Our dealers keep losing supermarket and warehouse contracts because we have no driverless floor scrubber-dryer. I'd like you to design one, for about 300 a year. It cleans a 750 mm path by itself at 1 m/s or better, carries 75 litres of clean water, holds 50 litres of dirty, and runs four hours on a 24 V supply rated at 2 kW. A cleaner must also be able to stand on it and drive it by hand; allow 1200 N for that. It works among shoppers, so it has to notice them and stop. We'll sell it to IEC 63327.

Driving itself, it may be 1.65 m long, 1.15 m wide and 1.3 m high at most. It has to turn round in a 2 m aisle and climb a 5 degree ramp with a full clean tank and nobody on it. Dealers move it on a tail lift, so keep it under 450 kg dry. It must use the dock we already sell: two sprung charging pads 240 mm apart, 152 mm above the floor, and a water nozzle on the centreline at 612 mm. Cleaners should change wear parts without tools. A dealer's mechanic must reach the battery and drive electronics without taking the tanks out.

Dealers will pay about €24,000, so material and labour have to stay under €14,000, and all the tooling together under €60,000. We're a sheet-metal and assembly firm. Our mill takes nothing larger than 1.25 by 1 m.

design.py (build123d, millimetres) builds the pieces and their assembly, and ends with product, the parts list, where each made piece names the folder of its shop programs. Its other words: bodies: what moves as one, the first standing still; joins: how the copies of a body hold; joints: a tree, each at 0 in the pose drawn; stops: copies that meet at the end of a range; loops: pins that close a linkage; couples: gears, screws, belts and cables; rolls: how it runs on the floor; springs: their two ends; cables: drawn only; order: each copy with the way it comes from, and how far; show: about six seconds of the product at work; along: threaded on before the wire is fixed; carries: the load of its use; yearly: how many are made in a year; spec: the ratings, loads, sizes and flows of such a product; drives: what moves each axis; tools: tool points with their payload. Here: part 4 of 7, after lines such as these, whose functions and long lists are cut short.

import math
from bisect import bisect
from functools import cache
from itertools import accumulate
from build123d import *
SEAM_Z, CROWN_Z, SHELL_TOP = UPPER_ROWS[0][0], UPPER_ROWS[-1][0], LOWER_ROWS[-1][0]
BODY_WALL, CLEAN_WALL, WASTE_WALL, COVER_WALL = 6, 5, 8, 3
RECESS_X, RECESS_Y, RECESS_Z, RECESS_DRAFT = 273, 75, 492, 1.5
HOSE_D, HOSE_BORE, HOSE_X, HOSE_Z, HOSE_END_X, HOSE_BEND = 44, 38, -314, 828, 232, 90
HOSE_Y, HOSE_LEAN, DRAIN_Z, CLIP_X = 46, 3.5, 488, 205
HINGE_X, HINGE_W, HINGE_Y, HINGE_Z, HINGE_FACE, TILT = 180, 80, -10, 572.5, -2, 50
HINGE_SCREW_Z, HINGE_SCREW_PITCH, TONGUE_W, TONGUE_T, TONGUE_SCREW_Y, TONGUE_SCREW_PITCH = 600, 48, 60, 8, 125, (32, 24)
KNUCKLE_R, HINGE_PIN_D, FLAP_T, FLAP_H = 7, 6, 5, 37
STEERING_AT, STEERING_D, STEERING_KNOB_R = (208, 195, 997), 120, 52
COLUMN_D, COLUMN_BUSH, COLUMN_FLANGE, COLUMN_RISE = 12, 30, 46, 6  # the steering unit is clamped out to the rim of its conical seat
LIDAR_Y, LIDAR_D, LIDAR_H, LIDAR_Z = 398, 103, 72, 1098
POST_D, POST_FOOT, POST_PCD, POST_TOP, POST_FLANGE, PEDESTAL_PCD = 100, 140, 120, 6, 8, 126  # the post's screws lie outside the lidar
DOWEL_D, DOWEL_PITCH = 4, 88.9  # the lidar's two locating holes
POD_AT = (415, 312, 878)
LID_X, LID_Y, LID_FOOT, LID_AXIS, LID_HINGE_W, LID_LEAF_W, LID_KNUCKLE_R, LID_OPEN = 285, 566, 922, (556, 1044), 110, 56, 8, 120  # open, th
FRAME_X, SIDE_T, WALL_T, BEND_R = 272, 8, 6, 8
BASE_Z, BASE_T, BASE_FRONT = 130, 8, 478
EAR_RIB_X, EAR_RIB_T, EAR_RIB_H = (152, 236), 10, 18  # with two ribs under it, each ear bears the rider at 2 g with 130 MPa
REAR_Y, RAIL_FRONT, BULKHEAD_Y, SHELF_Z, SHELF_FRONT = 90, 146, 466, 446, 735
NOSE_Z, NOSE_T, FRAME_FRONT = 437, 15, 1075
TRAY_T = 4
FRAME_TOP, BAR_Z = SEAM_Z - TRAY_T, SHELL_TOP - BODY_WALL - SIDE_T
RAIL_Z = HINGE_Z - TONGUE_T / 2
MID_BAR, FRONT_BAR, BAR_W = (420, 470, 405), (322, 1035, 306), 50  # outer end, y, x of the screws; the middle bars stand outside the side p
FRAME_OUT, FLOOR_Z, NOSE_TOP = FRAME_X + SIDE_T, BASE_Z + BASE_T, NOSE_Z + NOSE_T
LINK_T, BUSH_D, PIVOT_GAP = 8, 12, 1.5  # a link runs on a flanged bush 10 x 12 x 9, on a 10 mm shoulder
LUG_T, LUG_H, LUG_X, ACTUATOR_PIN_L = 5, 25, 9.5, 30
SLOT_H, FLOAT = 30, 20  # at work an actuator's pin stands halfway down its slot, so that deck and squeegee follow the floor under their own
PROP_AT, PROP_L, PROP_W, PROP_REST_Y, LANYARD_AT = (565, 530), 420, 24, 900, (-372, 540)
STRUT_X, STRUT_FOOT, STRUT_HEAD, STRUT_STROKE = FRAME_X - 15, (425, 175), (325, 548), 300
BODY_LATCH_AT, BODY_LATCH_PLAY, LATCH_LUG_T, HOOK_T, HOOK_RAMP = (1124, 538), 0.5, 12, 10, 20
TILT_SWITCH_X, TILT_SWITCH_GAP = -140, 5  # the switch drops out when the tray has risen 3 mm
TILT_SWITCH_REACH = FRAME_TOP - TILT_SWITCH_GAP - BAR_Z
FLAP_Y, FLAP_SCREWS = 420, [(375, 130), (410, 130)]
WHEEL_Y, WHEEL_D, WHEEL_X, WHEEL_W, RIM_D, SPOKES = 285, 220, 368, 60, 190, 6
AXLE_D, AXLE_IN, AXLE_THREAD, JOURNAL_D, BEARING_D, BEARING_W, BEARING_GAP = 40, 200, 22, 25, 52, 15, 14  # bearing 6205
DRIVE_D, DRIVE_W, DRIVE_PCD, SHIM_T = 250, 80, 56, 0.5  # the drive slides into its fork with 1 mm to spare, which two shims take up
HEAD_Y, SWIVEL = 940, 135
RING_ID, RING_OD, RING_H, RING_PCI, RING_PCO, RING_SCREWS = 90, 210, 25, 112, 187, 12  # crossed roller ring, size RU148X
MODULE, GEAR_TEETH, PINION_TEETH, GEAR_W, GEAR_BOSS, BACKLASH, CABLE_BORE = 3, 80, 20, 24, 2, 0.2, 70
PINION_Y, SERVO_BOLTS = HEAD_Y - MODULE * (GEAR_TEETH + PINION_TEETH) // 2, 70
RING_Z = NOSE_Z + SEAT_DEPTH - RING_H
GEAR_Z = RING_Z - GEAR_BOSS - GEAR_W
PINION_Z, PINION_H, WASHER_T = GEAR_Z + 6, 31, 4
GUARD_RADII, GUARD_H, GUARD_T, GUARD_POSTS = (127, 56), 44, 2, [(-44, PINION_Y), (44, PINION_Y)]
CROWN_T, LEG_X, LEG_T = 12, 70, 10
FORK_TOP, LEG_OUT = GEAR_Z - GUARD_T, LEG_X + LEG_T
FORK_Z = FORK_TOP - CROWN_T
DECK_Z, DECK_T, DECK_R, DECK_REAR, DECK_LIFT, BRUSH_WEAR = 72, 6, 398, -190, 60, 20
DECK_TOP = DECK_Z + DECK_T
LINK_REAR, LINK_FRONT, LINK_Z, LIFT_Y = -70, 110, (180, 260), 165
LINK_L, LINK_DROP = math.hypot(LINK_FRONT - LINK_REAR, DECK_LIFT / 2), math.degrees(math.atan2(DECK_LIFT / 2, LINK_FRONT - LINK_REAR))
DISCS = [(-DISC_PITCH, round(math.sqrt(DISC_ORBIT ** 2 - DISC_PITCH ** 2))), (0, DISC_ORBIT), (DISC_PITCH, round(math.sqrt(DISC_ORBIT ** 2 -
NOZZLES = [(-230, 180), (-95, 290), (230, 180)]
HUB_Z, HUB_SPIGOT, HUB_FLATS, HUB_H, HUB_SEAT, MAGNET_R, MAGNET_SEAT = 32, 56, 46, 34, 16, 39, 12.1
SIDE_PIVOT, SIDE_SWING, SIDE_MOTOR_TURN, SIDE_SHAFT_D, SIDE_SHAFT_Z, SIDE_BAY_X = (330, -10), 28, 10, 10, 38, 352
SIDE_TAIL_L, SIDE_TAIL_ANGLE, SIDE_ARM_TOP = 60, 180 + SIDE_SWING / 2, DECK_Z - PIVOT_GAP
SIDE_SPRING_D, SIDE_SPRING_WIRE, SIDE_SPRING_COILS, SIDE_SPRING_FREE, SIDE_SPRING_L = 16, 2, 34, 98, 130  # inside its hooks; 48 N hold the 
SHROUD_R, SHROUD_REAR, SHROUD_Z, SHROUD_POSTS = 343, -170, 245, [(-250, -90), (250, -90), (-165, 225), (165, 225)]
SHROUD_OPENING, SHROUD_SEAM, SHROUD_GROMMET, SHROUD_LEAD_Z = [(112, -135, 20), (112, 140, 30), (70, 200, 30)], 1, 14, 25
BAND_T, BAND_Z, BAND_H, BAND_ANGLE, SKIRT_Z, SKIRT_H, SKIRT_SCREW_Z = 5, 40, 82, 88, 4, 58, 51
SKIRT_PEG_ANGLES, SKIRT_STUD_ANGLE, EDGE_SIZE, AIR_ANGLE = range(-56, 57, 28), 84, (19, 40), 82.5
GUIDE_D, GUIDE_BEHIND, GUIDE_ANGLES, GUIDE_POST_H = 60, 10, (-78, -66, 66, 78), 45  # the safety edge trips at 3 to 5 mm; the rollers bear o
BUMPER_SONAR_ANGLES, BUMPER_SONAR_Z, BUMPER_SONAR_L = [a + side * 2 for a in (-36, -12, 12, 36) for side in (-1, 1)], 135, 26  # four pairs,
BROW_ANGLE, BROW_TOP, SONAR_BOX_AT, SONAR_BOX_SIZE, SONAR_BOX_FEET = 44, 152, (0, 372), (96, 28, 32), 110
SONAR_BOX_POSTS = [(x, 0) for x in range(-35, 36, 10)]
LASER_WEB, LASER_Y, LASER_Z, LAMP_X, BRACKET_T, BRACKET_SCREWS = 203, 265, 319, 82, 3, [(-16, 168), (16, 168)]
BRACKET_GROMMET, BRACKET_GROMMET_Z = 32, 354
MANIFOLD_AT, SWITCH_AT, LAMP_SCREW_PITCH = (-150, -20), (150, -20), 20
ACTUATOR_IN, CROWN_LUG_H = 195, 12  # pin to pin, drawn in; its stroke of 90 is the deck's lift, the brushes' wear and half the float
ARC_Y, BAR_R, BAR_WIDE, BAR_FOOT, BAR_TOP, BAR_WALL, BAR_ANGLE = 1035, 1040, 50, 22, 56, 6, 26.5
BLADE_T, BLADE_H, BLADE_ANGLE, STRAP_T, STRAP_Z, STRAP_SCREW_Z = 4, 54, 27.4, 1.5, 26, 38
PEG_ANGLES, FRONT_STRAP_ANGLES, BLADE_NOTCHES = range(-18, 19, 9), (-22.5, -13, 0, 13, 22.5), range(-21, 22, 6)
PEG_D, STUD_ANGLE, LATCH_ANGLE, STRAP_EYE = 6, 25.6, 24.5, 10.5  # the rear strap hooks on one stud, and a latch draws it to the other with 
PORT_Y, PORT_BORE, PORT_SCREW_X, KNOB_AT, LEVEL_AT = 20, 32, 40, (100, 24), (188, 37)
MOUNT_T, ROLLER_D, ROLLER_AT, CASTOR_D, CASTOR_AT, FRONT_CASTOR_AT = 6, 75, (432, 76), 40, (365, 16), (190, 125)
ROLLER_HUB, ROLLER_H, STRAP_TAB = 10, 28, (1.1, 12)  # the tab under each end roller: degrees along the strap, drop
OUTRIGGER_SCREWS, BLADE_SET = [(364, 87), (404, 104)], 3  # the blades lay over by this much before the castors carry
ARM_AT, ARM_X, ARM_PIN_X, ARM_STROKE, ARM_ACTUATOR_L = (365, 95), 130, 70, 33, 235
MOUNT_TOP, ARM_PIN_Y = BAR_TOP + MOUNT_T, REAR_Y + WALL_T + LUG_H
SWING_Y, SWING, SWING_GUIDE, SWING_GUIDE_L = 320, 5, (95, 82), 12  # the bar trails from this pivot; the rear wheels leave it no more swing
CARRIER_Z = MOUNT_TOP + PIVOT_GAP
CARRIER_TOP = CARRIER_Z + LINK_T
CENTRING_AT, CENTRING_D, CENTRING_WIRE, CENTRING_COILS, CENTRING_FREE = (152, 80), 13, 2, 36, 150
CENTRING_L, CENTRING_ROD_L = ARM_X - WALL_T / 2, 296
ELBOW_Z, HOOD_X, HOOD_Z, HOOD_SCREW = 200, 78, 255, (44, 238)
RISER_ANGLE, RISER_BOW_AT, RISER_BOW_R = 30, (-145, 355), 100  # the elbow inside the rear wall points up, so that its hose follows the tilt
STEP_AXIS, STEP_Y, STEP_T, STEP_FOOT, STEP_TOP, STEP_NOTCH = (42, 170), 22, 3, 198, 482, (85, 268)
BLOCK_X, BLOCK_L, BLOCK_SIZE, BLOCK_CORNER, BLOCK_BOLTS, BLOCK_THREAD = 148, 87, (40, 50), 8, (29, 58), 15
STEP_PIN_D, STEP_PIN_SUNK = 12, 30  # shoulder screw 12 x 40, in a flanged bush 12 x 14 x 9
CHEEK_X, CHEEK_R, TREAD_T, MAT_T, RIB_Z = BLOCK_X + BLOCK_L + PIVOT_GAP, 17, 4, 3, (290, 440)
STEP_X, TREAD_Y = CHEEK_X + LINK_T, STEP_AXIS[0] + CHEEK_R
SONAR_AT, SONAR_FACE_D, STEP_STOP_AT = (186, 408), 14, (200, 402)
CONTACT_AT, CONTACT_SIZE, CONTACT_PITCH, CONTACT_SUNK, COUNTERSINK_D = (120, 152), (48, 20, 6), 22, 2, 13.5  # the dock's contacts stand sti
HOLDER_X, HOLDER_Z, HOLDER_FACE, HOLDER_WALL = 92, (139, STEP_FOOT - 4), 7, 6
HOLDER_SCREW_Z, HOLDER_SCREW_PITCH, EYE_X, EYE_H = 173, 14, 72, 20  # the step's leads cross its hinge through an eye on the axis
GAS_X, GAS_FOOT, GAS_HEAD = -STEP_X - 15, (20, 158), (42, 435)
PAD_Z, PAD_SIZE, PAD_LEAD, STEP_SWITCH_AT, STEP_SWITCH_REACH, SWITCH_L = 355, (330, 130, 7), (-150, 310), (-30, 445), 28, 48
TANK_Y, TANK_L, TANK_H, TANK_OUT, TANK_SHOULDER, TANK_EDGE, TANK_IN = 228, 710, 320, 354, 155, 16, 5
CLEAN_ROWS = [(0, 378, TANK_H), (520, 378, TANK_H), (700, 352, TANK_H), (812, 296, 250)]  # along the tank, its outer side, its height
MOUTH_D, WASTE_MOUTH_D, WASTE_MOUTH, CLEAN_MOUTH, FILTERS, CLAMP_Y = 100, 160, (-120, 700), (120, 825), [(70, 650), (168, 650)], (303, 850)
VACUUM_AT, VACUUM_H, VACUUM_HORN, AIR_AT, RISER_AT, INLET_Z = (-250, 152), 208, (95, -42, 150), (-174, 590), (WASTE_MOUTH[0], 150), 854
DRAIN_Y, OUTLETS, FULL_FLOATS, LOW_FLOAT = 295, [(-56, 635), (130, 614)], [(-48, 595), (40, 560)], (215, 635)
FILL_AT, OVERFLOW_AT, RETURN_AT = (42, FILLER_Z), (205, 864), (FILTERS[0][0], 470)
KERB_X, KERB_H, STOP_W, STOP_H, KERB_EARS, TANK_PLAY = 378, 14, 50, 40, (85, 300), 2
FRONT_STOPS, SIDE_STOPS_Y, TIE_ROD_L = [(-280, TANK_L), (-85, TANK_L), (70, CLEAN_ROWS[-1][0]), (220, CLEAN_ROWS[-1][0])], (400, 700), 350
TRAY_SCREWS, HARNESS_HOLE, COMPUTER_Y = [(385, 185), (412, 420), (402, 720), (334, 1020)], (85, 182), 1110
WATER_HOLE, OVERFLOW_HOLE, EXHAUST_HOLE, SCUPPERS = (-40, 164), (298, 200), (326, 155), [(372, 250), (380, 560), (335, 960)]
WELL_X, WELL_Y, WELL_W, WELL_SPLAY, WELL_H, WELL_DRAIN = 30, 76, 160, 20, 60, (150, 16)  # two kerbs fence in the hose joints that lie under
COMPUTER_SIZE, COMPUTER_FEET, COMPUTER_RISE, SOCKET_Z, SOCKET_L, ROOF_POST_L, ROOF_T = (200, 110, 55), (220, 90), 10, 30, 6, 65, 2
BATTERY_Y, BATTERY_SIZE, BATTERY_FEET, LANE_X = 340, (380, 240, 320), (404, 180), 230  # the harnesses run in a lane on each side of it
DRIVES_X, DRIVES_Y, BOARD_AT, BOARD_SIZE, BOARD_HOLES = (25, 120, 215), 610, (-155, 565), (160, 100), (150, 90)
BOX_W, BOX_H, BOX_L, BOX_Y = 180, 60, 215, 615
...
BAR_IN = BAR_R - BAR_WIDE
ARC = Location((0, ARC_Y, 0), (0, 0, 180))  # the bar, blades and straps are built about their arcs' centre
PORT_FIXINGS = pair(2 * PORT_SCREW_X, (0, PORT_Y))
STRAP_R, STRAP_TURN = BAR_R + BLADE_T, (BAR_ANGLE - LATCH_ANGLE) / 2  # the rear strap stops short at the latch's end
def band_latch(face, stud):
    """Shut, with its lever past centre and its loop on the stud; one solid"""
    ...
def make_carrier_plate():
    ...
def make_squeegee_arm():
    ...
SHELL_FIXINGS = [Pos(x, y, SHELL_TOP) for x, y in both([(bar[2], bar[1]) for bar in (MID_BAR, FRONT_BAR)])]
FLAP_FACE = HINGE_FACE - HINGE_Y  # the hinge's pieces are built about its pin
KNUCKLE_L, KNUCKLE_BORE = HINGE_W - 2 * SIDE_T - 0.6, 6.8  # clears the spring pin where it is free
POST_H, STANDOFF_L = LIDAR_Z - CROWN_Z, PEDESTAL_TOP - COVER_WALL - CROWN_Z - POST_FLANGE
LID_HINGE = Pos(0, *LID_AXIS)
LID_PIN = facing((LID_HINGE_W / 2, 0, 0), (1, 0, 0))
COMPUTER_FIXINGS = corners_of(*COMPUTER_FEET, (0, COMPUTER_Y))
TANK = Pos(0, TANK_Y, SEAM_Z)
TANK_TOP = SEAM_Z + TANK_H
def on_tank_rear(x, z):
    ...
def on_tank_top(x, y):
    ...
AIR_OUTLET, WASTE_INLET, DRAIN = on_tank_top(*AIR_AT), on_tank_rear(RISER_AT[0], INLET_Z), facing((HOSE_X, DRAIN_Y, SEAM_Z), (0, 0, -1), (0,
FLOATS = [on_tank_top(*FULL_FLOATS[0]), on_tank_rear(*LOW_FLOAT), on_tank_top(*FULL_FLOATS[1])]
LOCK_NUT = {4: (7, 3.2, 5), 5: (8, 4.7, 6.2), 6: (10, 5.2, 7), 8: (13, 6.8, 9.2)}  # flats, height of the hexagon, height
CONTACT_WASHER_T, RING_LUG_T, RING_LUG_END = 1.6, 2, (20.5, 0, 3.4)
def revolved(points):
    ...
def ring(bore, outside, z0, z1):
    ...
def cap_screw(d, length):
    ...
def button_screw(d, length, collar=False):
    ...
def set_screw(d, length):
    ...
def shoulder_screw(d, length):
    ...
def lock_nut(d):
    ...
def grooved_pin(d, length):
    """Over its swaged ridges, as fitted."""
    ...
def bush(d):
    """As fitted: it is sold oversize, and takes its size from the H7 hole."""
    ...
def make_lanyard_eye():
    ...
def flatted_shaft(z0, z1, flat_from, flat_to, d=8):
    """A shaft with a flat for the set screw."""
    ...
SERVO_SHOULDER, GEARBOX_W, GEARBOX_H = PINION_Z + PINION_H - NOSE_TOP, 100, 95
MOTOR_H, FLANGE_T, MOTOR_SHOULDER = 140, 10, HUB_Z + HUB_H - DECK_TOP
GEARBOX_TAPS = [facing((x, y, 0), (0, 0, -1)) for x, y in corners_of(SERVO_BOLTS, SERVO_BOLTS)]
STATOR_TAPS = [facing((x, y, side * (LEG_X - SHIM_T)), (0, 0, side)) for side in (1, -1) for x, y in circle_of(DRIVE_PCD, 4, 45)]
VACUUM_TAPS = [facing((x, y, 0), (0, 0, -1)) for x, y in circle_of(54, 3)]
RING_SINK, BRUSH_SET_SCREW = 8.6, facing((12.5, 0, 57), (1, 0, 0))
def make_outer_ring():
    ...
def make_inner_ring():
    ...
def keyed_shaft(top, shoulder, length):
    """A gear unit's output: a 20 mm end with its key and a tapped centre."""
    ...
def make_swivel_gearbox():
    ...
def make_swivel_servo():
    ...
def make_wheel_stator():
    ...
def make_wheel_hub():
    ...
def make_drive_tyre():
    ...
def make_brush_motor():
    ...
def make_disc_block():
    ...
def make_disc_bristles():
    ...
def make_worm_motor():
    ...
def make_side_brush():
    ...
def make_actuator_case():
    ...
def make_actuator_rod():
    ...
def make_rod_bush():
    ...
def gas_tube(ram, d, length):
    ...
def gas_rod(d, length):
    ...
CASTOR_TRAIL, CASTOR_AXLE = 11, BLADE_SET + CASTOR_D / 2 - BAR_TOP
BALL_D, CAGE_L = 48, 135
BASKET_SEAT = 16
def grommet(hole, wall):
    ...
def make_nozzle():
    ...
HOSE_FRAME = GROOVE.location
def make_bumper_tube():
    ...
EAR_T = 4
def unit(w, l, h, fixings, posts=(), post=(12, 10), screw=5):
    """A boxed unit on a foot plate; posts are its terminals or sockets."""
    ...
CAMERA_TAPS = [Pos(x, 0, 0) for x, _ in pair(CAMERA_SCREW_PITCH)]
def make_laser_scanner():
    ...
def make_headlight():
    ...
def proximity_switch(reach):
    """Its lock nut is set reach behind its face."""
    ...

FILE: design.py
def make_sonar_face():
    return revolved([(0, -8), (SONAR_FACE_D / 2, -8), (SONAR_FACE_D / 2, 2), (0, 2)])


def make_bumper_sonar():
    return revolved([(0, -BUMPER_SONAR_L), (8, -BUMPER_SONAR_L), (8, -12), (9, -12), (9, 0), (12, 0), (11, 2), (SONAR_FACE_D / 2, 2), (SONAR_FACE_D / 2, 1), (0, 1)])


# ---------------------------------------------------------------- where each copy sits

def sideways(x, y=0, z=0):
    """For what is drawn in y and z, and is thick toward +x."""
    return Plane((x, y, z), x_dir=(0, 1, 0), z_dir=(1, 0, 0)).location


def twin(x, thickness, y=0, z=0):
    return [sideways(x, y, z), sideways(-x - thickness, y, z)]


def across(y):
    """For what is drawn in x and z, and is thick toward -y."""
    return Plane.XZ.offset(-y).location


def outward(x, y, z, way=1):
    return [facing((side * x, y, z), (side * way, 0, 0)) for side in (1, -1)]


def level(points, z, frame=Pos()):
    return [frame * Pos(x, y, z) for x, y in points]


def flipped(places, by=0):
    return [place * Pos(0, 0, by) * Rot(180, 0, 0) for place in places]


def within(frames, places):
    return [frame * place for frame in frames for place in places]


def lugs(pin, way, height):
    """Two lugs about a pin, standing out along way from their face."""
    foot = Vector(pin) - Vector(way) * height
    return [Plane(foot + Vector(x, 0, 0), x_dir=Vector(way).cross(Vector(1, 0, 0)), z_dir=(1, 0, 0)).location for x in (LUG_X, -LUG_X - LUG_T)]


HEAD = Pos(0, HEAD_Y, 0)
WHEELS = outward(WHEEL_X, WHEEL_Y, WHEEL_D / 2)
DRIVE_AXLE = sideways(0, HEAD_Y, DRIVE_D / 2)
GEARBOX, PINION = Pos(0, PINION_Y, NOSE_TOP), Pos(0, PINION_Y, 0) * Rot(0, 0, 180 / PINION_TEETH)
SPINDLES = level(DISCS, 0, HEAD)
SIDE_BRUSH = HEAD * SIDE_MOTOR_AT
SIDE_HINGE, SIDE_STOP = HEAD * Pos(*SIDE_PIVOT, DECK_Z), HEAD * Pos(*SIDE_TAIL, SIDE_ARM_TOP)
PINS = [(ARM_PIN_X, ARM_PIN_Y, CARRIER_TOP + SLOT_H + ARM_ACTUATOR_L), (ARM_PIN_X, ARM_PIN_Y, CARRIER_TOP + SLOT_H), (0, HEAD_Y + LIFT_Y, FORK_Z - CROWN_LUG_H), (0, HEAD_Y + LIFT_Y, DECK_TOP + SLOT_H)]
LINK_PIVOTS = [p for z in LINK_Z for p in outward(LEG_OUT, HEAD_Y + LINK_REAR, z + DECK_LIFT / 2)]
TOWER_PIVOTS = [p for z in LINK_Z for p in outward(LEG_OUT, HEAD_Y + LINK_FRONT, z)]
ARM_PIVOTS, STEP_PIVOTS, PROP_PIVOT = outward(ARM_X - PIVOT_GAP, *ARM_AT), outward(BLOCK_X + BLOCK_L, *STEP_AXIS), outward(FRAME_OUT, *PROP_AT)[:1]
LANYARD_EYES = [facing((-FRAME_OUT, *PROP_AT), (-1, 0, 0), (0, 0, 1)), facing((*LANYARD_AT, FRAME_TOP), (0, 0, -1))]
GUIDE_TOPS, END_ROLLERS = level(GUIDES, DECK_TOP + GUIDE_POST_H, HEAD), level(both([ROLLER_AT]), BAR_TOP + SIDE_T)
CASTORS = level(both([CASTOR_AT]) + both([FRONT_CASTOR_AT]), BAR_TOP)
FLAPS = [across(FLAP_Y + LUG_T), Rot(0, 0, 180) * across(-FLAP_Y)]
GAS_ENDS = [Vector(GAS_X, *GAS_FOOT), Vector(GAS_X, *GAS_HEAD)]
STRUT_ENDS = [(Vector(x, *STRUT_FOOT), Vector(x, *STRUT_HEAD)) for x in (STRUT_X, -STRUT_X)]

SWING_PIVOT, SWING_GUIDES = Pos(0, SWING_Y, MOUNT_TOP), level(both([SWING_GUIDE]), MOUNT_TOP)
BODY_HINGES = [Pos(x, HINGE_Y, HINGE_Z) for x, _ in pair(2 * HINGE_X)]
BODY_LATCH = facing((0, *BODY_LATCH_AT), (0, 1, 0))
ON_WALL = lambda points: [facing((x, REAR_Y + WALL_T, z), (0, 1, 0)) for x, z in points]
ON_STEP = lambda points: [facing((x, STEP_Y, z), (0, -1, 0)) for x, z in points]
CONTACTS = [facing((side * CONTACT_AT[0], STEP_Y + CONTACT_SUNK, CONTACT_AT[1]), (0, 1, 0), (-side, 0, 0)) for side in (1, -1)]  # on each contact's back, with x toward the middle
TERMINALS, CONTACT_FIXINGS = (within(CONTACTS, [Pos(side * CONTACT_PITCH / 2, 0)]) for side in (1, -1))
LUG_SEATS = lifted(TERMINALS, LOCK_NUT[6][1] + CONTACT_WASHER_T)
CAMERAS = [POD, Plane((-POD_AT[0], *POD_AT[1:]), x_dir=(0, -1, 0), z_dir=(-1, 0, 0)).location, *NOSE_CAMERAS]
LIDAR, WHEEL_HUB = Pos(0, LIDAR_Y, LIDAR_Z), STEERING * Pos(0, 0, COLUMN_RISE) * Rot(0, 0, -35)
HANDLE_SEATS = flipped(HANDLE_FEET, -BODY_WALL - 0.9)  # the washers' rims bear on the hollow side of the wall
TIE_RODS, MOUTHS = [(0, y) for y in CLAMP_Y], level([WASTE_MOUTH, CLEAN_MOUTH], TANK_TOP)
ROOF_Z = SEAM_Z + COMPUTER_RISE + EAR_T + ROOF_POST_L
TANK_STOPS = [*(across(TANK_Y + length + TANK_PLAY + WALL_T) * Pos(x, SEAM_Z) for x, length in FRONT_STOPS),
              *(sideways(x, y, SEAM_Z) for x in (-TANK_OUT - TANK_PLAY - WALL_T, -WALL_T / 2, CLEAN_ROWS[0][1] + TANK_PLAY) for y in SIDE_STOPS_Y)]
HOSE_AXIS = lambda x: HOSE_FRAME * facing((x, HOSE_RISE, 0), (1, 0, 0), (0, 0, 1))

AT = {
    "Side plate": twin(FRAME_X, SIDE_T),
    "Base plate": [Pos(0, 0, BASE_Z)],
    "Ear rib": [place for x in EAR_RIB_X for place in twin(x, EAR_RIB_T, 0, BASE_Z)],
    "Rear wall": [Pos(0, REAR_Y, FLOOR_Z)],
    "Bulkhead": [Pos(0, BULKHEAD_Y, FLOOR_Z)],
    "Nose plate": [Pos(0, 0, NOSE_Z)],
    "Middle bar": [Pos(0, MID_BAR[1], BAR_Z) * Rot(0, 0, turn) for turn in (0, 180)],
    "Front bar": [Pos(0, FRONT_BAR[1], BAR_Z)],
    "Latch hook": [sideways(-HOOK_T / 2)],
    "Tilt switch": flipped([Pos(TILT_SWITCH_X, FRONT_BAR[1], BAR_Z)]),
    "Actuator lug": lugs(PINS[0], (0, 1, 0), LUG_H),
    "Crown lug": lugs(PINS[2], (0, 0, -1), CROWN_LUG_H),
    "Slotted lug": lugs(PINS[1], (0, 0, 1), SLOT_H) + lugs(PINS[3], (0, 0, 1), SLOT_H),
    "Arm lug": twin(ARM_X - PIVOT_GAP - SIDE_T, SIDE_T, *ARM_AT),
    "Spring lug": [sideways(GAS_X - 5 - WALL_T, *GAS_FOOT)],
    "Flap holder": FLAPS,
    "Splash flap": [across(FLAP_Y + LUG_T + 4), Rot(0, 0, 180) * across(-FLAP_Y - LUG_T)],
    "Flap screw": [facing((x, FLAP_Y + LUG_T + 4, z), (0, 1, 0)) for x, z in both(FLAP_SCREWS)],
    "Prop rod": [twin(FRAME_OUT + PIVOT_GAP, LINK_T, *PROP_AT)[0]],
    "Prop pivot": PROP_PIVOT,
    "Prop bush": flipped(PROP_PIVOT, PIVOT_GAP),
    "Prop rest": outward(FRAME_OUT, PROP_REST_Y, PROP_AT[1] - PROP_W / 2 - 6.5)[:1],
    "Lanyard eye": LANYARD_EYES,
    "Lanyard screw": lifted(LANYARD_EYES[:1], 3),
    "Strut rod": [facing(foot, head - foot) for foot, head in STRUT_ENDS],
    "Strut tube": [facing(head, foot - head) for foot, head in STRUT_ENDS],
    "Strut sleeve": outward(FRAME_X, *STRUT_FOOT, -1),
    "Strut foot pin": outward(FRAME_X, *STRUT_FOOT, -1),
    # rear wheels
    "Stub axle": outward(AXLE_IN, WHEEL_Y, WHEEL_D / 2),
    "Bearing inner ring": within(WHEELS, [Pos(), Pos(0, 0, BEARING_W + BEARING_GAP)]),
    "Bearing outer ring": within(WHEELS, [Pos(), Pos(0, 0, BEARING_W + BEARING_GAP)]),
    "Bearing spacer": lifted(WHEELS, BEARING_W),
    "Wheel rim": WHEELS,
    "Tyre": WHEELS,
    "Axle washer": lifted(WHEELS, JOURNAL_L),
    "Axle screw": lifted(WHEELS, JOURNAL_L + 2.5),
    # swivel
    "Swivel outer ring": [HEAD * Pos(0, 0, RING_Z)],
    "Swivel inner ring": [HEAD * Pos(0, 0, RING_Z)],
    "Outer ring screw": flipped(level(RING_FIXINGS, RING_Z + RING_SINK)),
    "Inner ring screw": level(circle_of(RING_PCI, RING_SCREWS, 180 / RING_SCREWS), RING_Z + RING_H - RING_SINK, HEAD),
    "Swivel gear": [HEAD * Pos(0, 0, GEAR_Z)],
    "Swivel gearbox": [GEARBOX],
    "Swivel servo": [GEARBOX * facing((GEARBOX_W / 2, 0, 48), (1, 0, 0))],
    "Swivel shaft": [PINION * Pos(0, 0, NOSE_TOP)],
    "Gearbox screw": lifted(within([GEARBOX], GEARBOX_TAPS), NOSE_T),
    "Pinion": [PINION * Pos(0, 0, PINION_Z)],
    "Pinion washer": flipped([PINION], PINION_Z),
    "Pinion screw": flipped([PINION], PINION_Z - WASHER_T),
    "Gear guard": [HEAD * Pos(0, 0, NOSE_Z - GUARD_H), HEAD * Pos(0, 0, NOSE_Z) * Rot(0, 180, 0)],
    "Guard post": flipped(level(GUARD_POSTS, NOSE_Z)),
    "Guard floor": [HEAD * Pos(0, 0, NOSE_Z - GUARD_H - GUARD_T)],
    "Guard screw": flipped(level(GUARD_POSTS, NOSE_Z - GUARD_H - GUARD_T)),
    "Gear disc": [HEAD * Pos(0, 0, FORK_TOP)],
    # fork
    "Fork crown": [HEAD * Pos(0, 0, FORK_Z)],
    "Crown grommet": flipped([HEAD], FORK_Z),
    "Fork leg": twin(LEG_X, LEG_T, HEAD_Y),
    "Wheel drive stator": [DRIVE_AXLE],
    "Wheel drive hub": [DRIVE_AXLE],
    "Drive tyre": [DRIVE_AXLE],
    "Stator shim": within([DRIVE_AXLE], [Pos(0, 0, LEG_X - SHIM_T), Pos(0, 0, -LEG_X)]),
    "Stator screw": lifted(within([DRIVE_AXLE], STATOR_TAPS), LEG_T + SHIM_T),
    "Laser bracket": [HEAD],
    "Bracket screw": level(BRACKET_SCREWS, FORK_TOP + BRACKET_T, HEAD),
    "Bracket grommet": [HEAD * facing((0, LASER_WEB, BRACKET_GROMMET_Z), (0, -1, 0))],
    "Laser scanner": level([(0, LASER_Y)], LASER_Z, HEAD),
    "Scanner screw": flipped(level(LASER_FIXINGS, LASER_Z - BRACKET_T, HEAD)),
    "Headlight": level(LAMPS, LASER_Z, HEAD),
    "Headlight screw": flipped(level(LAMP_FIXINGS, LASER_Z - BRACKET_T, HEAD)),
    # lifts
    "Lift link": [place * Rot(0, 0, -LINK_DROP) for z in LINK_Z for place in twin(LEG_OUT + PIVOT_GAP, LINK_T, HEAD_Y + LINK_REAR, z + DECK_LIFT / 2)],
    "Link pivot": LINK_PIVOTS,
    "Tower pivot": TOWER_PIVOTS,
    "Link bush": flipped(LINK_PIVOTS + TOWER_PIVOTS, PIVOT_GAP),
    "Actuator case": [facing(pin, (0, 0, -1)) for pin in PINS[::2]],
    "Actuator rod": [facing(pin, (0, 0, -1)) for pin in PINS[1::2]],
    "Rod bush": [facing(pin, (1, 0, 0)) for pin in PINS[1::2]],
    "Actuator pin": [facing(Vector(pin) + Vector(ACTUATOR_PIN_L / 2, 0, 0), (-1, 0, 0)) for pin in PINS],
    "Actuator nut": [facing(Vector(pin) + Vector(ACTUATOR_PIN_L / 2, 0, 0), (1, 0, 0)) for pin in PINS],
    # deck
    "Deck plate": [HEAD * Pos(0, 0, DECK_Z)],
    "Deck tower": twin(LEG_X, LEG_T, HEAD_Y),
    "Shroud post": level(SHROUD_POSTS, DECK_TOP, HEAD),
    "Guide post": level(GUIDES, DECK_TOP, HEAD),
    "Bumper band": [HEAD * Pos(0, 0, BAND_Z)],
    "Bumper tube": [HEAD],
    "Bumper sonar": within([HEAD], radial(DECK_R + BAND_T, BUMPER_SONAR_ANGLES, BUMPER_SONAR_Z)),
    "Splash skirt": [HEAD * Pos(0, 0, SKIRT_Z)],
    "Skirt strap": [HEAD * Pos(0, 0, SKIRT_SCREW_Z - 10) * Rot(0, 0, -SKIRT_STRAP_TURN)],
    "Skirt latch": lifted([HEAD], SKIRT_SCREW_Z),
    "Skirt stud": within([HEAD], radial(DECK_R + BAND_T, (-SKIRT_STUD_ANGLE, SKIRT_STUD_ANGLE), SKIRT_SCREW_Z)),
    "Skirt peg": within([HEAD], radial(SKIRT_FACE - 0.5, SKIRT_PEG_ANGLES, SKIRT_SCREW_Z)),
    "Guide roller": lifted(GUIDE_TOPS, 0.2),
    "Guide roller pin": GUIDE_TOPS,
    "Brush motor": lifted(SPINDLES, DECK_TOP),
    "Brush shaft": lifted(SPINDLES, DECK_TOP),
    "Motor screw": level(MOTOR_FIXINGS, DECK_TOP + FLANGE_T, HEAD),
    "Brush hub": lifted(SPINDLES, HUB_Z),
    "Hub washer": flipped(SPINDLES, HUB_Z + 12),
    "Hub screw": flipped(SPINDLES, HUB_Z + 12 - WASHER_T),
    "Hub magnet": within(SPINDLES, level(pair(2 * MAGNET_R), HUB_Z + HUB_SEAT)),
    "Disc block": SPINDLES,
    "Disc bristles": SPINDLES,
    "Side arm": lifted([HEAD], SIDE_ARM_TOP - LINK_T),
    "Side arm bush": lifted([SIDE_HINGE], -PIVOT_GAP),
    "Side arm pivot": flipped([SIDE_HINGE]),
    "Side arm stop": [SIDE_STOP],
    "Side spring anchor": level([SIDE_ANCHOR], DECK_TOP, HEAD),
    "Side spring": [HEAD * facing((SIDE_ANCHOR[0], SIDE_ANCHOR[1] - 5, DECK_TOP + SIDE_SPRING_D / 2 + 1), (0, 1, 0))],
    "Side brush motor": lifted([SIDE_BRUSH], SIDE_ARM_TOP),
    "Side brush shaft": [SIDE_BRUSH],
    "Side motor screw": flipped(level(WORM_FIXINGS, SIDE_ARM_TOP - LINK_T, HEAD)),
    "Side brush": [SIDE_BRUSH],
    "Side brush screw": [SIDE_BRUSH * BRUSH_SET_SCREW],
    "Manifold": level([MANIFOLD_AT], DECK_TOP, HEAD),
    "Bumper switch": level([SWITCH_AT], DECK_TOP, HEAD),
    "Sonar box": level([SONAR_BOX_AT], DECK_TOP, HEAD),
    "Deck unit screw": level(DECK_UNIT_FIXINGS, DECK_TOP + EAR_T, HEAD),
    "Nozzle": level(NOZZLES, DECK_TOP, HEAD),
    "Right shroud": [HEAD * Pos(0, 0, DECK_TOP)],
    "Left shroud": [HEAD * Pos(0, 0, DECK_TOP)],
    "Shroud grommet": within([HEAD * Pos(0, 0, DECK_TOP)], SHROUD_LEADS),
    "Shroud screw": level(SHROUD_POSTS, SHROUD_Z + COVER_WALL, HEAD),
    # squeegee
    "Squeegee arm": twin(ARM_X, LINK_T),
    "Arm pivot": ARM_PIVOTS,
    "Arm bush": flipped(ARM_PIVOTS, PIVOT_GAP),
    "Carrier plate": [Pos(0, 0, CARRIER_Z)],
    "Swing bush": flipped([SWING_PIVOT], PIVOT_GAP),
    "Swing pivot": [SWING_PIVOT],
    "Swing guide": SWING_GUIDES,
    "Thrust washer": SWING_GUIDES + lifted(SWING_GUIDES, SWING_GUIDE_L - PIVOT_GAP) + [SIDE_STOP],
    "Centring lug": [sideways(-WALL_T / 2, CENTRING_AT[0], MOUNT_TOP)],
    "Centring spring": outward(WALL_T / 2, *CENTRING_AT),
    "Centring rod": outward(CENTRING_ROD_L / 2, *CENTRING_AT)[:1],
    "Centring nut": outward(ARM_X + LINK_T, *CENTRING_AT),
    "Mount plate": [Pos(0, 0, BAR_TOP)],
    "Squeegee bar": [ARC],
    "Rear blade": [ARC],
    "Front blade": [ARC],
    "Rear strap": lifted([ARC * Rot(0, 0, -STRAP_TURN)], STRAP_Z - STRAP_TAB[1]),
    "Strap latch": lifted([ARC], STRAP_SCREW_Z),
    "Strap stud": within([ARC], radial(BAR_R, (-STUD_ANGLE, STUD_ANGLE), STRAP_SCREW_Z)),
    "Blade peg": within([ARC], radial(BAR_R + BLADE_T - 0.5, PEG_ANGLES, STRAP_SCREW_Z)),
    "Front strap": lifted([ARC], STRAP_Z),
    "Blade knob": within([ARC], radial(BAR_IN - BLADE_T - STRAP_T, FRONT_STRAP_ANGLES, STRAP_SCREW_Z, -1)),
    "End plug": [ARC * Rot(0, 0, side * BAR_ANGLE) * sideways(3 * side - 3, BAR_R - BAR_WIDE / 2) for side in (1, -1)],
    "Outrigger": [Pos(0, 0, BAR_TOP), Pos(0, 0, BAR_TOP + SIDE_T) * Rot(0, 180, 0)],
    "Outrigger screw": level(both(OUTRIGGER_SCREWS), BAR_TOP + SIDE_T),
    "End roller": lifted(END_ROLLERS, 0.2),
    "Roller washer": lifted(END_ROLLERS + GUIDE_TOPS, ROLLER_H + 0.4),
    "End roller pin": END_ROLLERS,
    "Castor stem": CASTORS,
    "Castor fork": CASTORS,
    "Castor wheel": within(CASTORS, [sideways(0, -CASTOR_TRAIL, CASTOR_AXLE)]),
    "Castor knob": lifted(CASTORS[:2], SIDE_T),
    "Castor nut": lifted(CASTORS[2:], MOUNT_T),
    "Star knob": level(both([KNOB_AT]), MOUNT_TOP),
    "Bubble level": level(both([LEVEL_AT]), BAR_TOP),
    "Suction port": [Pos(0, PORT_Y, BAR_TOP)],
    "Port screw": level(PORT_FIXINGS, BAR_TOP + 8),
    "Wall spigot": [facing((0, REAR_Y, ELBOW_Z), (0, -1, 0))],
    "Riser elbow": [facing((0, REAR_Y + WALL_T, ELBOW_Z), (0, 1, 0), (-cos(RISER_ANGLE), 0, sin(RISER_ANGLE)))],
    "Hose hood": [Pos()],
    "Hood screw": [facing((x, RECESS_Y + BODY_WALL, z), (0, 1, 0)) for x, z in both([HOOD_SCREW])],
    "Hood nut": [facing((x, RECESS_Y - 3, z), (0, -1, 0)) for x, z in both([HOOD_SCREW])],
    # step
    "Hinge block": [Pos(side * (BLOCK_X + BLOCK_L / 2), STEP_AXIS[0], FLOOR_Z) * Rot(0, 0, 90 - side * 90) for side in (1, -1)],
    "Block screw": flipped(level(BLOCK_FIXINGS, BASE_Z)),
    "Step panel": [across(STEP_Y + STEP_T)],
    "Step cheek": twin(CHEEK_X, LINK_T),
    "Step rib": [Pos(0, STEP_AXIS[0], z) for z in RIB_Z],
    "Step tread": [across(TREAD_Y + TREAD_T)],
    "Step mat": [across(TREAD_Y + TREAD_T + MAT_T)],
    "Presence pad": [across(TREAD_Y + TREAD_T + PAD_SIZE[2]) * Pos(0, PAD_Z)],
    "Step pivot": lifted(STEP_PIVOTS, -STEP_PIN_SUNK),
    "Step bush": flipped(STEP_PIVOTS, PIVOT_GAP),
    "Step stop": ON_WALL(both([STEP_STOP_AT])),
    "Step switch": ON_WALL([STEP_SWITCH_AT]),
    "Sonar": ON_STEP(both([SONAR_AT])),
    "Sonar face": ON_STEP(both([SONAR_AT])),
    "Rib grommet": level(pair(2 * SONAR_AT[0], (0, STEP_AXIS[0])), RIB_Z[0] + TREAD_T),
    "Floor grommet": level([(-ARM_PIN_X, ARM_PIN_Y)], FLOOR_Z),
    "Right contact holder": [Pos()],
    "Left contact holder": [Pos()],
    "Holder screw": [place for y, _ in pair(HOLDER_SCREW_PITCH, STEP_AXIS) for place in outward(BLOCK_X - HOLDER_WALL, y, HOLDER_SCREW_Z, -1)],
    "Dock contact": flipped(CONTACTS),
    "Contact screw": flipped(TERMINALS + CONTACT_FIXINGS, -CONTACT_SIZE[2]),
    "Contact nut": TERMINALS,
    "Contact washer": lifted(LUG_SEATS, -CONTACT_WASHER_T) + lifted(CONTACT_FIXINGS, HOLDER_FACE - CONTACT_SUNK),
    "Ring lug": LUG_SEATS,
    "Contact lock nut": lifted(LUG_SEATS, RING_LUG_T) + lifted(CONTACT_FIXINGS, HOLDER_FACE - CONTACT_SUNK + CONTACT_WASHER_T),
    "Gas spring rod": [facing(GAS_ENDS[0], GAS_ENDS[1] - GAS_ENDS[0])],
    "Gas spring tube": [facing(GAS_ENDS[1], GAS_ENDS[0] - GAS_ENDS[1])],
    "Spring foot pin": [facing((GAS_X - 5, *GAS_FOOT), (1, 0, 0))],
    "Spring head pin": outward(STEP_X, *GAS_HEAD)[1:],
    "Spring sleeve": outward(STEP_X, *GAS_HEAD)[1:],
    # electrics
    "Battery": [Pos(0, BATTERY_Y, FLOOR_Z)],
    "Battery screw": level(corners_of(*BATTERY_FEET, (0, BATTERY_Y)), FLOOR_Z + EAR_T),
    "Battery fuses": ON_WALL(WALL_UNITS["Battery fuses"]),
    "Contactor": ON_WALL(WALL_UNITS["Contactor"]),
    "Drive fuses": ON_WALL(WALL_UNITS["Drive fuses"]),
    "Charge diode": ON_WALL(WALL_UNITS["Charge diode"]),
    "Wall unit screw": within(ON_WALL(at for places in WALL_UNITS.values() for at in places), level(pair(WALL_UNIT_PITCH), EAR_T)),
    "Motor drive": level([(x, DRIVES_Y) for x in DRIVES_X], SHELF_Z),
    "Safety relay": level([RELAY_AT], SHELF_Z),
    "Converter": level([CONVERTER_AT], SHELF_Z),
    "Shelf unit screw": level(DRIVE_FIXINGS + MODULE_FIXINGS, SHELF_Z + EAR_T),
    "Standoff": level(corners_of(*BOARD_HOLES, BOARD_AT), SHELF_Z),
    "Control board": level([BOARD_AT], SHELF_Z + 10),
    "Board screw": level(corners_of(*BOARD_HOLES, BOARD_AT), SHELF_Z + 11.6),
    "Electronics cover": level([(BOARD_AT[0], BOX_Y)], SHELF_Z),
    "Box screw": level(BOX_FIXINGS, SHELF_Z + 2),
    "Pump": level(PUMPS, NOSE_TOP),
    "Water valve": level([VALVE_AT], NOSE_TOP),
    "Pump screw": level(PUMP_FIXINGS, NOSE_TOP + EAR_T),
    # shell and body
    "Lower shell": [Pos()],
    "Shell screw": SHELL_FIXINGS,
    "Hinge tongue": lifted(BODY_HINGES, -TONGUE_T / 2),
    "Hinge knuckle": within(BODY_HINGES, [sideways(-KNUCKLE_L / 2)]),
    "Tongue screw": level(TONGUE_FIXINGS, RAIL_Z + TONGUE_T),
    "Hinge flap": within(BODY_HINGES, [across(FLAP_FACE)]),
    "Flap eye": within(BODY_HINGES, twin(HINGE_W / 2 - SIDE_T, SIDE_T)),
    "Hinge pin": within(BODY_HINGES, [sideways(-HINGE_W / 2)]),
    "Flap bolt": lifted(HINGE_FIXINGS, FLAP_T),
    "Tee nut": flipped(HINGE_FIXINGS, -BODY_WALL),
    "Upper body": [Pos()],
    "Skin insert": SKIN_INSERTS,
    "Floor insert": TRAY_FIXINGS,
    "Console": [Pos()],
    "Right cover": [SIDE_FRAME.location],
    "Left cover": [Plane((0, 0, 0), x_dir=(0, -1, 0), z_dir=(-1, 0, 0)).location],
    "Nose cover": [NOSE_FRAME.location],
    "Cover screw": lifted([*CONSOLE_FIXINGS, *SIDE_FIXINGS[1], *SIDE_FIXINGS[-1], *NOSE_FIXINGS], COVER_WALL),
    "Camera": CAMERAS,
    "Camera screw": lifted(within(CAMERAS, CAMERA_TAPS), COVER_WALL),
    "Lidar post": [Pos(0, LIDAR_Y, CROWN_Z)],
    "Post screw": lifted(POST_FIXINGS, POST_FLANGE),
    "Lidar dowel": level(pair(DOWEL_PITCH), DOWEL_D, LIDAR),
    "Lidar": [LIDAR],
    "Lidar window": [LIDAR],
    "Lidar cap": [LIDAR],
    "Lidar screw": flipped([LIDAR], -POST_TOP),
    "Lidar pedestal": [Pos(0, LIDAR_Y, CROWN_Z + COVER_WALL)],
    "Pedestal standoff": PEDESTAL_FIXINGS,
    "Pedestal screw": lifted(PEDESTAL_FIXINGS, STANDOFF_L + COVER_WALL),
    "Screen": [SCREEN],
    "Screen glass": [SCREEN],
    "Light bar": [LIGHT],
    "Stop button": [STOP],
    "Stop contacts": flipped([STOP], -COVER_WALL),
    "Key switch": [KEY],
    "Key": [KEY],
    "Key contacts": flipped([KEY], -COVER_WALL),
    "Push button": BUTTONS,
    "Direction switch": [TOGGLE],
    "Switch nut": flipped([TOGGLE, *BUTTONS], -COVER_WALL),
    "Steering encoder": [STEERING],
    "Encoder shaft": lifted([WHEEL_HUB], -COLUMN_RISE),
    "Encoder nut": [STEERING],
    "Steering wheel": [WHEEL_HUB],
    "Steering screw": [WHEEL_HUB * facing((13.5, 0, 5), (1, 0, 0))],
    "Steering knob": [WHEEL_HUB * Pos(0, STEERING_KNOB_R, 26)],
    "Hub cap": lifted([WHEEL_HUB], 19),
    "Grab handle": HANDLE_FEET[:1],
    "Handle insert": flipped(HANDLE_FEET, 0.5),
    "Handle washer": HANDLE_SEATS,
    "Handle screw": lifted(HANDLE_SEATS, 1.5),
    "Filler port": [FILLER],
    "Filler nut": flipped([FILLER], -BODY_WALL),
    "Drain hose": [HOSE_FRAME],
    "Hose cap": [HOSE_AXIS(HOSE_END_X - 4)],
    "Hose clip": [HOSE_AXIS(CLIP_X)],

    "Hose clamp": [facing((HOSE_X, DRAIN_Y - 35, DRAIN_Z), (0, 1, 0), (0, 0, -1))],
    # lid
    "Tank lid": [Pos()],
    "Lid hinge base": [LID_HINGE],
    "Lid hinge leaf": [LID_HINGE],
    "Hinge base screw": lifted(BASE_FIXINGS, 4),
    "Leaf screw": lifted(LEAF_FIXINGS, 7),
    "Leaf nut": flipped(LEAF_FIXINGS),
    "Lid pin": [LID_HINGE * LID_PIN],
    "Lid pin nut": flipped([LID_HINGE * LID_PIN], -LID_HINGE_W),
    "Lid pull": [LID_PULL],
    "Lock barrel": [LID_LOCK],
    "Lock nut": flipped([LID_LOCK], -COVER_WALL),
    "Lock plug": [LID_LOCK],
    "Lock cam": [LID_LOCK],
    "Cam screw": flipped([LID_LOCK], -17),
    # tanks
    "Tank tray": [Pos(0, 0, FRAME_TOP)],
    "Tray kerb": [across(TANK_Y - TANK_PLAY) * Pos(0, SEAM_Z)],
    "Well kerb": [Pos(WELL_X + side * WELL_W / 2, WELL_Y, SEAM_Z) * Rot(0, 0, -side * WELL_SPLAY) * place for side, place in zip((1, -1), twin(0, TRAY_T))],
    "Tank stop": TANK_STOPS,
    "Strut lug": [place * Rot(0, 0, 180) for place in twin(STRUT_X - 5 - SIDE_T, SIDE_T, STRUT_HEAD[0], FRAME_TOP)],
    "Strut head pin": outward(STRUT_X - 5, *STRUT_HEAD),
    "Latch lug": [across(BODY_LATCH_AT[0]) * Pos(0, BODY_LATCH_AT[1])],
    "Latch barrel": [BODY_LATCH],
    "Latch pin": [BODY_LATCH],
    "Tray screw": lifted(TRAY_FIXINGS, TRAY_T),
    "Lanyard bolt": lifted(LANYARD_EYES[1:], 3),
    "Lanyard nut": flipped(LANYARD_EYES[1:], -TRAY_T),
    "Tray grommet": level([RISER_AT, EXHAUST_HOLE], SEAM_Z),
    "Hose grommet": level([OVERFLOW_HOLE], SEAM_Z),
    "Harness sleeve": level([HARNESS_HOLE], SEAM_Z),
    "Hose sleeve": level([WATER_HOLE], SEAM_Z),
    "Waste tank": [TANK],
    "Clean tank": [TANK],
    "Tank clamp": level(TIE_RODS, TANK_TOP),
    "Tie rod": level(TIE_RODS, TANK_TOP + 16),
    "Tie rod nut": level(TIE_RODS, TANK_TOP + LUG_T) + flipped(level(TIE_RODS, FRAME_TOP)),
    "Vacuum motor": level([VACUUM_AT], SEAM_Z),
    "Vacuum screw": lifted(within(level([VACUUM_AT], SEAM_Z), VACUUM_TAPS), TRAY_T),
    "Computer foot": level(COMPUTER_FIXINGS, SEAM_Z),
    "Computer": level([(0, COMPUTER_Y)], SEAM_Z + COMPUTER_RISE),
    "Roof post": level(COMPUTER_FIXINGS, ROOF_Z - ROOF_POST_L),
    "Computer roof": level([(0, COMPUTER_Y)], ROOF_Z),
    "Computer screw": level(COMPUTER_FIXINGS, ROOF_Z + ROOF_T),
    "Air elbow": [AIR_OUTLET],
    "Float cage": [AIR_OUTLET],
    "Float ball": lifted([AIR_OUTLET], 3 - CAGE_L + math.sqrt(BALL_D ** 2 / 4 - 8 ** 2)),
    "Inlet elbow": [WASTE_INLET],
    "Debris basket": lifted(MOUTHS[:1], BASKET_SEAT),
    "Drain elbow": [DRAIN],
    "Strainer": [on_tank_rear(*OUTLETS[1])],
    "Waste strainer": [on_tank_rear(*OUTLETS[0])],
    "Level switch": FLOATS,
    "Fill fitting": [on_tank_rear(*FILL_AT)],
    "Overflow fitting": [on_tank_rear(*OVERFLOW_AT)],
    "Return fitting": [on_tank_top(*RETURN_AT)],
    "Tank neck": MOUTHS[1:],
    "Waste neck": MOUTHS[:1],
    "Waste cap": MOUTHS[:1],
    "Clean cap": MOUTHS[1:],
    "Fine filter": level(FILTERS[:1], TANK_TOP),
    "Coarse filter": level(FILTERS[1:], TANK_TOP),
    "Filter lid": level(FILTERS, TANK_TOP),
}

if __name__ == "__main__":
    assembly = Compound(children=[
        *[at * make_side_plate() for at in AT["Side plate"]],  # Side plate
        *[at * make_base_plate() for at in AT["Base plate"]],  # Base plate
        *[at * make_ear_rib() for at in AT["Ear rib"]],  # Ear rib
        *[at * make_rear_wall() for at in AT["Rear wall"]],  # Rear wall
        *[at * make_bulkhead() for at in AT["Bulkhead"]],  # Bulkhead
        *[at * make_nose_plate() for at in AT["Nose plate"]],  # Nose plate
        *[at * make_middle_bar() for at in AT["Middle bar"]],  # Middle bar
        *[at * make_front_bar() for at in AT["Front bar"]],  # Front bar
        *[at * make_latch_hook() for at in AT["Latch hook"]],  # Latch hook
        *[at * proximity_switch(TILT_SWITCH_REACH) for at in AT["Tilt switch"]],  # Tilt switch
        *[at * make_actuator_lug() for at in AT["Actuator lug"]],  # Actuator lug
        *[at * make_crown_lug() for at in AT["Crown lug"]],  # Crown lug
        *[at * make_slotted_lug() for at in AT["Slotted lug"]],  # Slotted lug
        *[at * make_arm_lug() for at in AT["Arm lug"]],  # Arm lug
        *[at * make_spring_lug() for at in AT["Spring lug"]],  # Spring lug
        *[at * make_flap_holder() for at in AT["Flap holder"]],  # Flap holder
        *[at * make_splash_flap() for at in AT["Splash flap"]],  # Splash flap
        *[at * button_screw(5, 10, True) for at in AT["Flap screw"]],  # Flap screw
        *[at * make_prop_rod() for at in AT["Prop rod"]],  # Prop rod
        *[at * shoulder_screw(10, 10) for at in AT["Prop pivot"]],  # Prop pivot
        *[at * bush(10) for at in AT["Prop bush"]],  # Prop bush
        *[at * cap_screw(8, 12) for at in AT["Prop rest"]],  # Prop rest
        *[at * make_lanyard_eye() for at in AT["Lanyard eye"]],  # Lanyard eye
        *[at * cap_screw(8, 12) for at in AT["Lanyard screw"]],  # Lanyard screw
        *[at * gas_rod(10, STRUT_STROKE + 45) for at in AT["Strut rod"]],  # Strut rod
        *[at * gas_tube(10, 22, STRUT_STROKE + 55) for at in AT["Strut tube"]],  # Strut tube
        *[at * ring(8.2, 12, 0, 10) for at in AT["Strut sleeve"]],  # Strut sleeve
        *[at * shoulder_screw(8, 20) for at in AT["Strut foot pin"]],  # Strut foot pin
        *[at * make_stub_axle() for at in AT["Stub axle"]],  # Stub axle
        *[at * ring(JOURNAL_D, 33.6, 0, BEARING_W) for at in AT["Bearing inner ring"]],  # Bearing inner ring
        *[at * ring(33.7, BEARING_D, 0, BEARING_W) for at in AT["Bearing outer ring"]],  # Bearing outer ring
        *[at * make_bearing_spacer() for at in AT["Bearing spacer"]],  # Bearing spacer
        *[at * make_wheel_rim() for at in AT["Wheel rim"]],  # Wheel rim
        *[at * make_tyre() for at in AT["Tyre"]],  # Tyre
        *[at * ring(10.5, 30, 0, 2.5) for at in AT["Axle washer"]],  # Axle washer
        *[at * cap_screw(10, 20) for at in AT["Axle screw"]],  # Axle screw
        *[at * make_outer_ring() for at in AT["Swivel outer ring"]],  # Swivel outer ring
        *[at * make_inner_ring() for at in AT["Swivel inner ring"]],  # Swivel inner ring
        *[at * cap_screw(8, 30) for at in AT["Outer ring screw"]],  # Outer ring screw
        *[at * cap_screw(8, 55) for at in AT["Inner ring screw"]],  # Inner ring screw
        *[at * make_swivel_gear() for at in AT["Swivel gear"]],  # Swivel gear
        *[at * make_swivel_gearbox() for at in AT["Swivel gearbox"]],  # Swivel gearbox
        *[at * make_swivel_servo() for at in AT["Swivel servo"]],  # Swivel servo
        *[at * keyed_shaft(39, SERVO_SHOULDER, PINION_H - 1) for at in AT["Swivel shaft"]],  # Swivel shaft
        *[at * cap_screw(8, 30) for at in AT["Gearbox screw"]],  # Gearbox screw
        *[at * make_pinion() for at in AT["Pinion"]],  # Pinion
        *[at * ring(8.4, 25, 0, WASHER_T) for at in AT["Pinion washer"]],  # Pinion washer
        *[at * cap_screw(8, 20) for at in AT["Pinion screw"]],  # Pinion screw
        *[at * make_gear_guard() for at in AT["Gear guard"]],  # Gear guard
        *[at * make_guard_post() for at in AT["Guard post"]],  # Guard post
        *[at * make_guard_floor() for at in AT["Guard floor"]],  # Guard floor
        *[at * button_screw(5, 10) for at in AT["Guard screw"]],  # Guard screw
        *[at * make_gear_disc() for at in AT["Gear disc"]],  # Gear disc
        *[at * make_fork_crown() for at in AT["Fork crown"]],  # Fork crown
        *[at * grommet(CABLE_BORE, CROWN_T) for at in AT["Crown grommet"]],  # Crown grommet
        *[at * make_fork_leg() for at in AT["Fork leg"]],  # Fork leg
        *[at * make_wheel_stator() for at in AT["Wheel drive stator"]],  # Wheel drive stator
        *[at * make_wheel_hub() for at in AT["Wheel drive hub"]],  # Wheel drive hub
        *[at * make_drive_tyre() for at in AT["Drive tyre"]],  # Drive tyre
        *[at * make_stator_shim() for at in AT["Stator shim"]],  # Stator shim
        *[at * cap_screw(10, 25) for at in AT["Stator screw"]],  # Stator screw
        *[at * make_laser_bracket() for at in AT["Laser bracket"]],  # Laser bracket
        *[at * cap_screw(6, 12) for at in AT["Bracket screw"]],  # Bracket screw
        *[at * grommet(BRACKET_GROMMET, BRACKET_T) for at in AT["Bracket grommet"]],  # Bracket grommet
        *[at * make_laser_scanner() for at in AT["Laser scanner"]],  # Laser scanner
        *[at * button_screw(4, 8) for at in AT["Scanner screw"]],  # Scanner screw
        *[at * make_headlight() for at in AT["Headlight"]],  # Headlight
        *[at * button_screw(4, 8) for at in AT["Headlight screw"]],  # Headlight screw
        *[at * make_lift_link() for at in AT["Lift link"]],  # Lift link
        *[at * shoulder_screw(10, 10) for at in AT["Link pivot"]],  # Link pivot
        *[at * shoulder_screw(10, 10) for at in AT["Tower pivot"]],  # Tower pivot
        *[at * bush(10) for at in AT["Link bush"]],  # Link bush
        *[at * make_actuator_case() for at in AT["Actuator case"]],  # Actuator case
        *[at * make_actuator_rod() for at in AT["Actuator rod"]],  # Actuator rod
        *[at * make_rod_bush() for at in AT["Rod bush"]],  # Rod bush
        *[at * shoulder_screw(6, 30) for at in AT["Actuator pin"]],  # Actuator pin
        *[at * lock_nut(5) for at in AT["Actuator nut"]],  # Actuator nut
        *[at * make_deck_plate() for at in AT["Deck plate"]],  # Deck plate
        *[at * make_deck_tower() for at in AT["Deck tower"]],  # Deck tower
        *[at * make_shroud_post() for at in AT["Shroud post"]],  # Shroud post
        *[at * make_guide_post() for at in AT["Guide post"]],  # Guide post
        *[at * make_bumper_band() for at in AT["Bumper band"]],  # Bumper band
        *[at * make_bumper_tube() for at in AT["Bumper tube"]],  # Bumper tube
        *[at * make_bumper_sonar() for at in AT["Bumper sonar"]],  # Bumper sonar
        *[at * make_splash_skirt() for at in AT["Splash skirt"]],  # Splash skirt
        *[at * make_skirt_strap() for at in AT["Skirt strap"]],  # Skirt strap
        *[at * band_latch(SKIRT_FACE + STRAP_T, SKIRT_STUD_ANGLE) for at in AT["Skirt latch"]],  # Skirt latch
        *[at * shoulder_screw(PEG_D, 5) for at in AT["Skirt stud"]],  # Skirt stud
        *[at * grooved_pin(PEG_D, 10) for at in AT["Skirt peg"]],  # Skirt peg
        *[at * make_guide_roller() for at in AT["Guide roller"]],  # Guide roller
        *[at * shoulder_screw(10, 30) for at in AT["Guide roller pin"]],  # Guide roller pin
        *[at * make_brush_motor() for at in AT["Brush motor"]],  # Brush motor
        *[at * keyed_shaft(29, MOTOR_SHOULDER, HUB_H - 12.5) for at in AT["Brush shaft"]],  # Brush shaft
        *[at * cap_screw(6, 16) for at in AT["Motor screw"]],  # Motor screw
        *[at * make_brush_hub() for at in AT["Brush hub"]],  # Brush hub
        *[at * ring(8.4, 25, 0, WASHER_T) for at in AT["Hub washer"]],  # Hub washer
        *[at * cap_screw(8, 20) for at in AT["Hub screw"]],  # Hub screw
        *[at * revolved([(0, 0), (6, 0), (6, 3), (0, 3)]) for at in AT["Hub magnet"]],  # Hub magnet
        *[at * make_disc_block() for at in AT["Disc block"]],  # Disc block
        *[at * make_disc_bristles() for at in AT["Disc bristles"]],  # Disc bristles
        *[at * make_side_arm() for at in AT["Side arm"]],  # Side arm
        *[at * bush(10) for at in AT["Side arm bush"]],  # Side arm bush
        *[at * shoulder_screw(10, 10) for at in AT["Side arm pivot"]],  # Side arm pivot
        *[at * shoulder_screw(10, 20) for at in AT["Side arm stop"]],  # Side arm stop
        *[at * shoulder_screw(10, 12) for at in AT["Side spring anchor"]],  # Side spring anchor
        *[at * make_side_spring() for at in AT["Side spring"]],  # Side spring
        *[at * make_worm_motor() for at in AT["Side brush motor"]],  # Side brush motor
        *[at * flatted_shaft(SIDE_SHAFT_Z, SIDE_ARM_TOP + 24, 53, 61, SIDE_SHAFT_D) for at in AT["Side brush shaft"]],  # Side brush shaft
        *[at * button_screw(4, 16) for at in AT["Side motor screw"]],  # Side motor screw
        *[at * make_side_brush() for at in AT["Side brush"]],  # Side brush
        *[at * set_screw(4, 8) for at in AT["Side brush screw"]],  # Side brush screw
        *[at * unit(40, 60, 26, pair(56), [(0, -20), (-11, 2), (11, 2), (0, 20)], (8, 14)) for at in AT["Manifold"]],  # Manifold
        *[at * unit(40, 44, 30, pair(56), fore_and_aft(22, (0, 0)), (8, 10)) for at in AT["Bumper switch"]],  # Bumper switch
        *[at * unit(*SONAR_BOX_SIZE, pair(SONAR_BOX_FEET), SONAR_BOX_POSTS, (7, 4)) for at in AT["Sonar box"]],  # Sonar box
        *[at * cap_screw(5, 10) for at in AT["Deck unit screw"]],  # Deck unit screw
        *[at * make_nozzle() for at in AT["Nozzle"]],  # Nozzle
        *[at * make_right_shroud() for at in AT["Right shroud"]],  # Right shroud
        *[at * make_left_shroud() for at in AT["Left shroud"]],  # Left shroud
        *[at * grommet(SHROUD_GROMMET, COVER_WALL) for at in AT["Shroud grommet"]],  # Shroud grommet
        *[at * button_screw(6, 12, True) for at in AT["Shroud screw"]],  # Shroud screw
        *[at * make_squeegee_arm() for at in AT["Squeegee arm"]],  # Squeegee arm
        *[at * shoulder_screw(10, 10) for at in AT["Arm pivot"]],  # Arm pivot
        *[at * bush(10) for at in AT["Arm bush"]],  # Arm bush
        *[at * make_carrier_plate() for at in AT["Carrier plate"]],  # Carrier plate
        *[at * bush(10) for at in AT["Swing bush"]],  # Swing bush
        *[at * shoulder_screw(10, 10) for at in AT["Swing pivot"]],  # Swing pivot
        *[at * shoulder_screw(10, SWING_GUIDE_L) for at in AT["Swing guide"]],  # Swing guide
        *[at * ring(10.2, 24, 0, PIVOT_GAP) for at in AT["Thrust washer"]],  # Thrust washer
        *[at * make_centring_lug() for at in AT["Centring lug"]],  # Centring lug
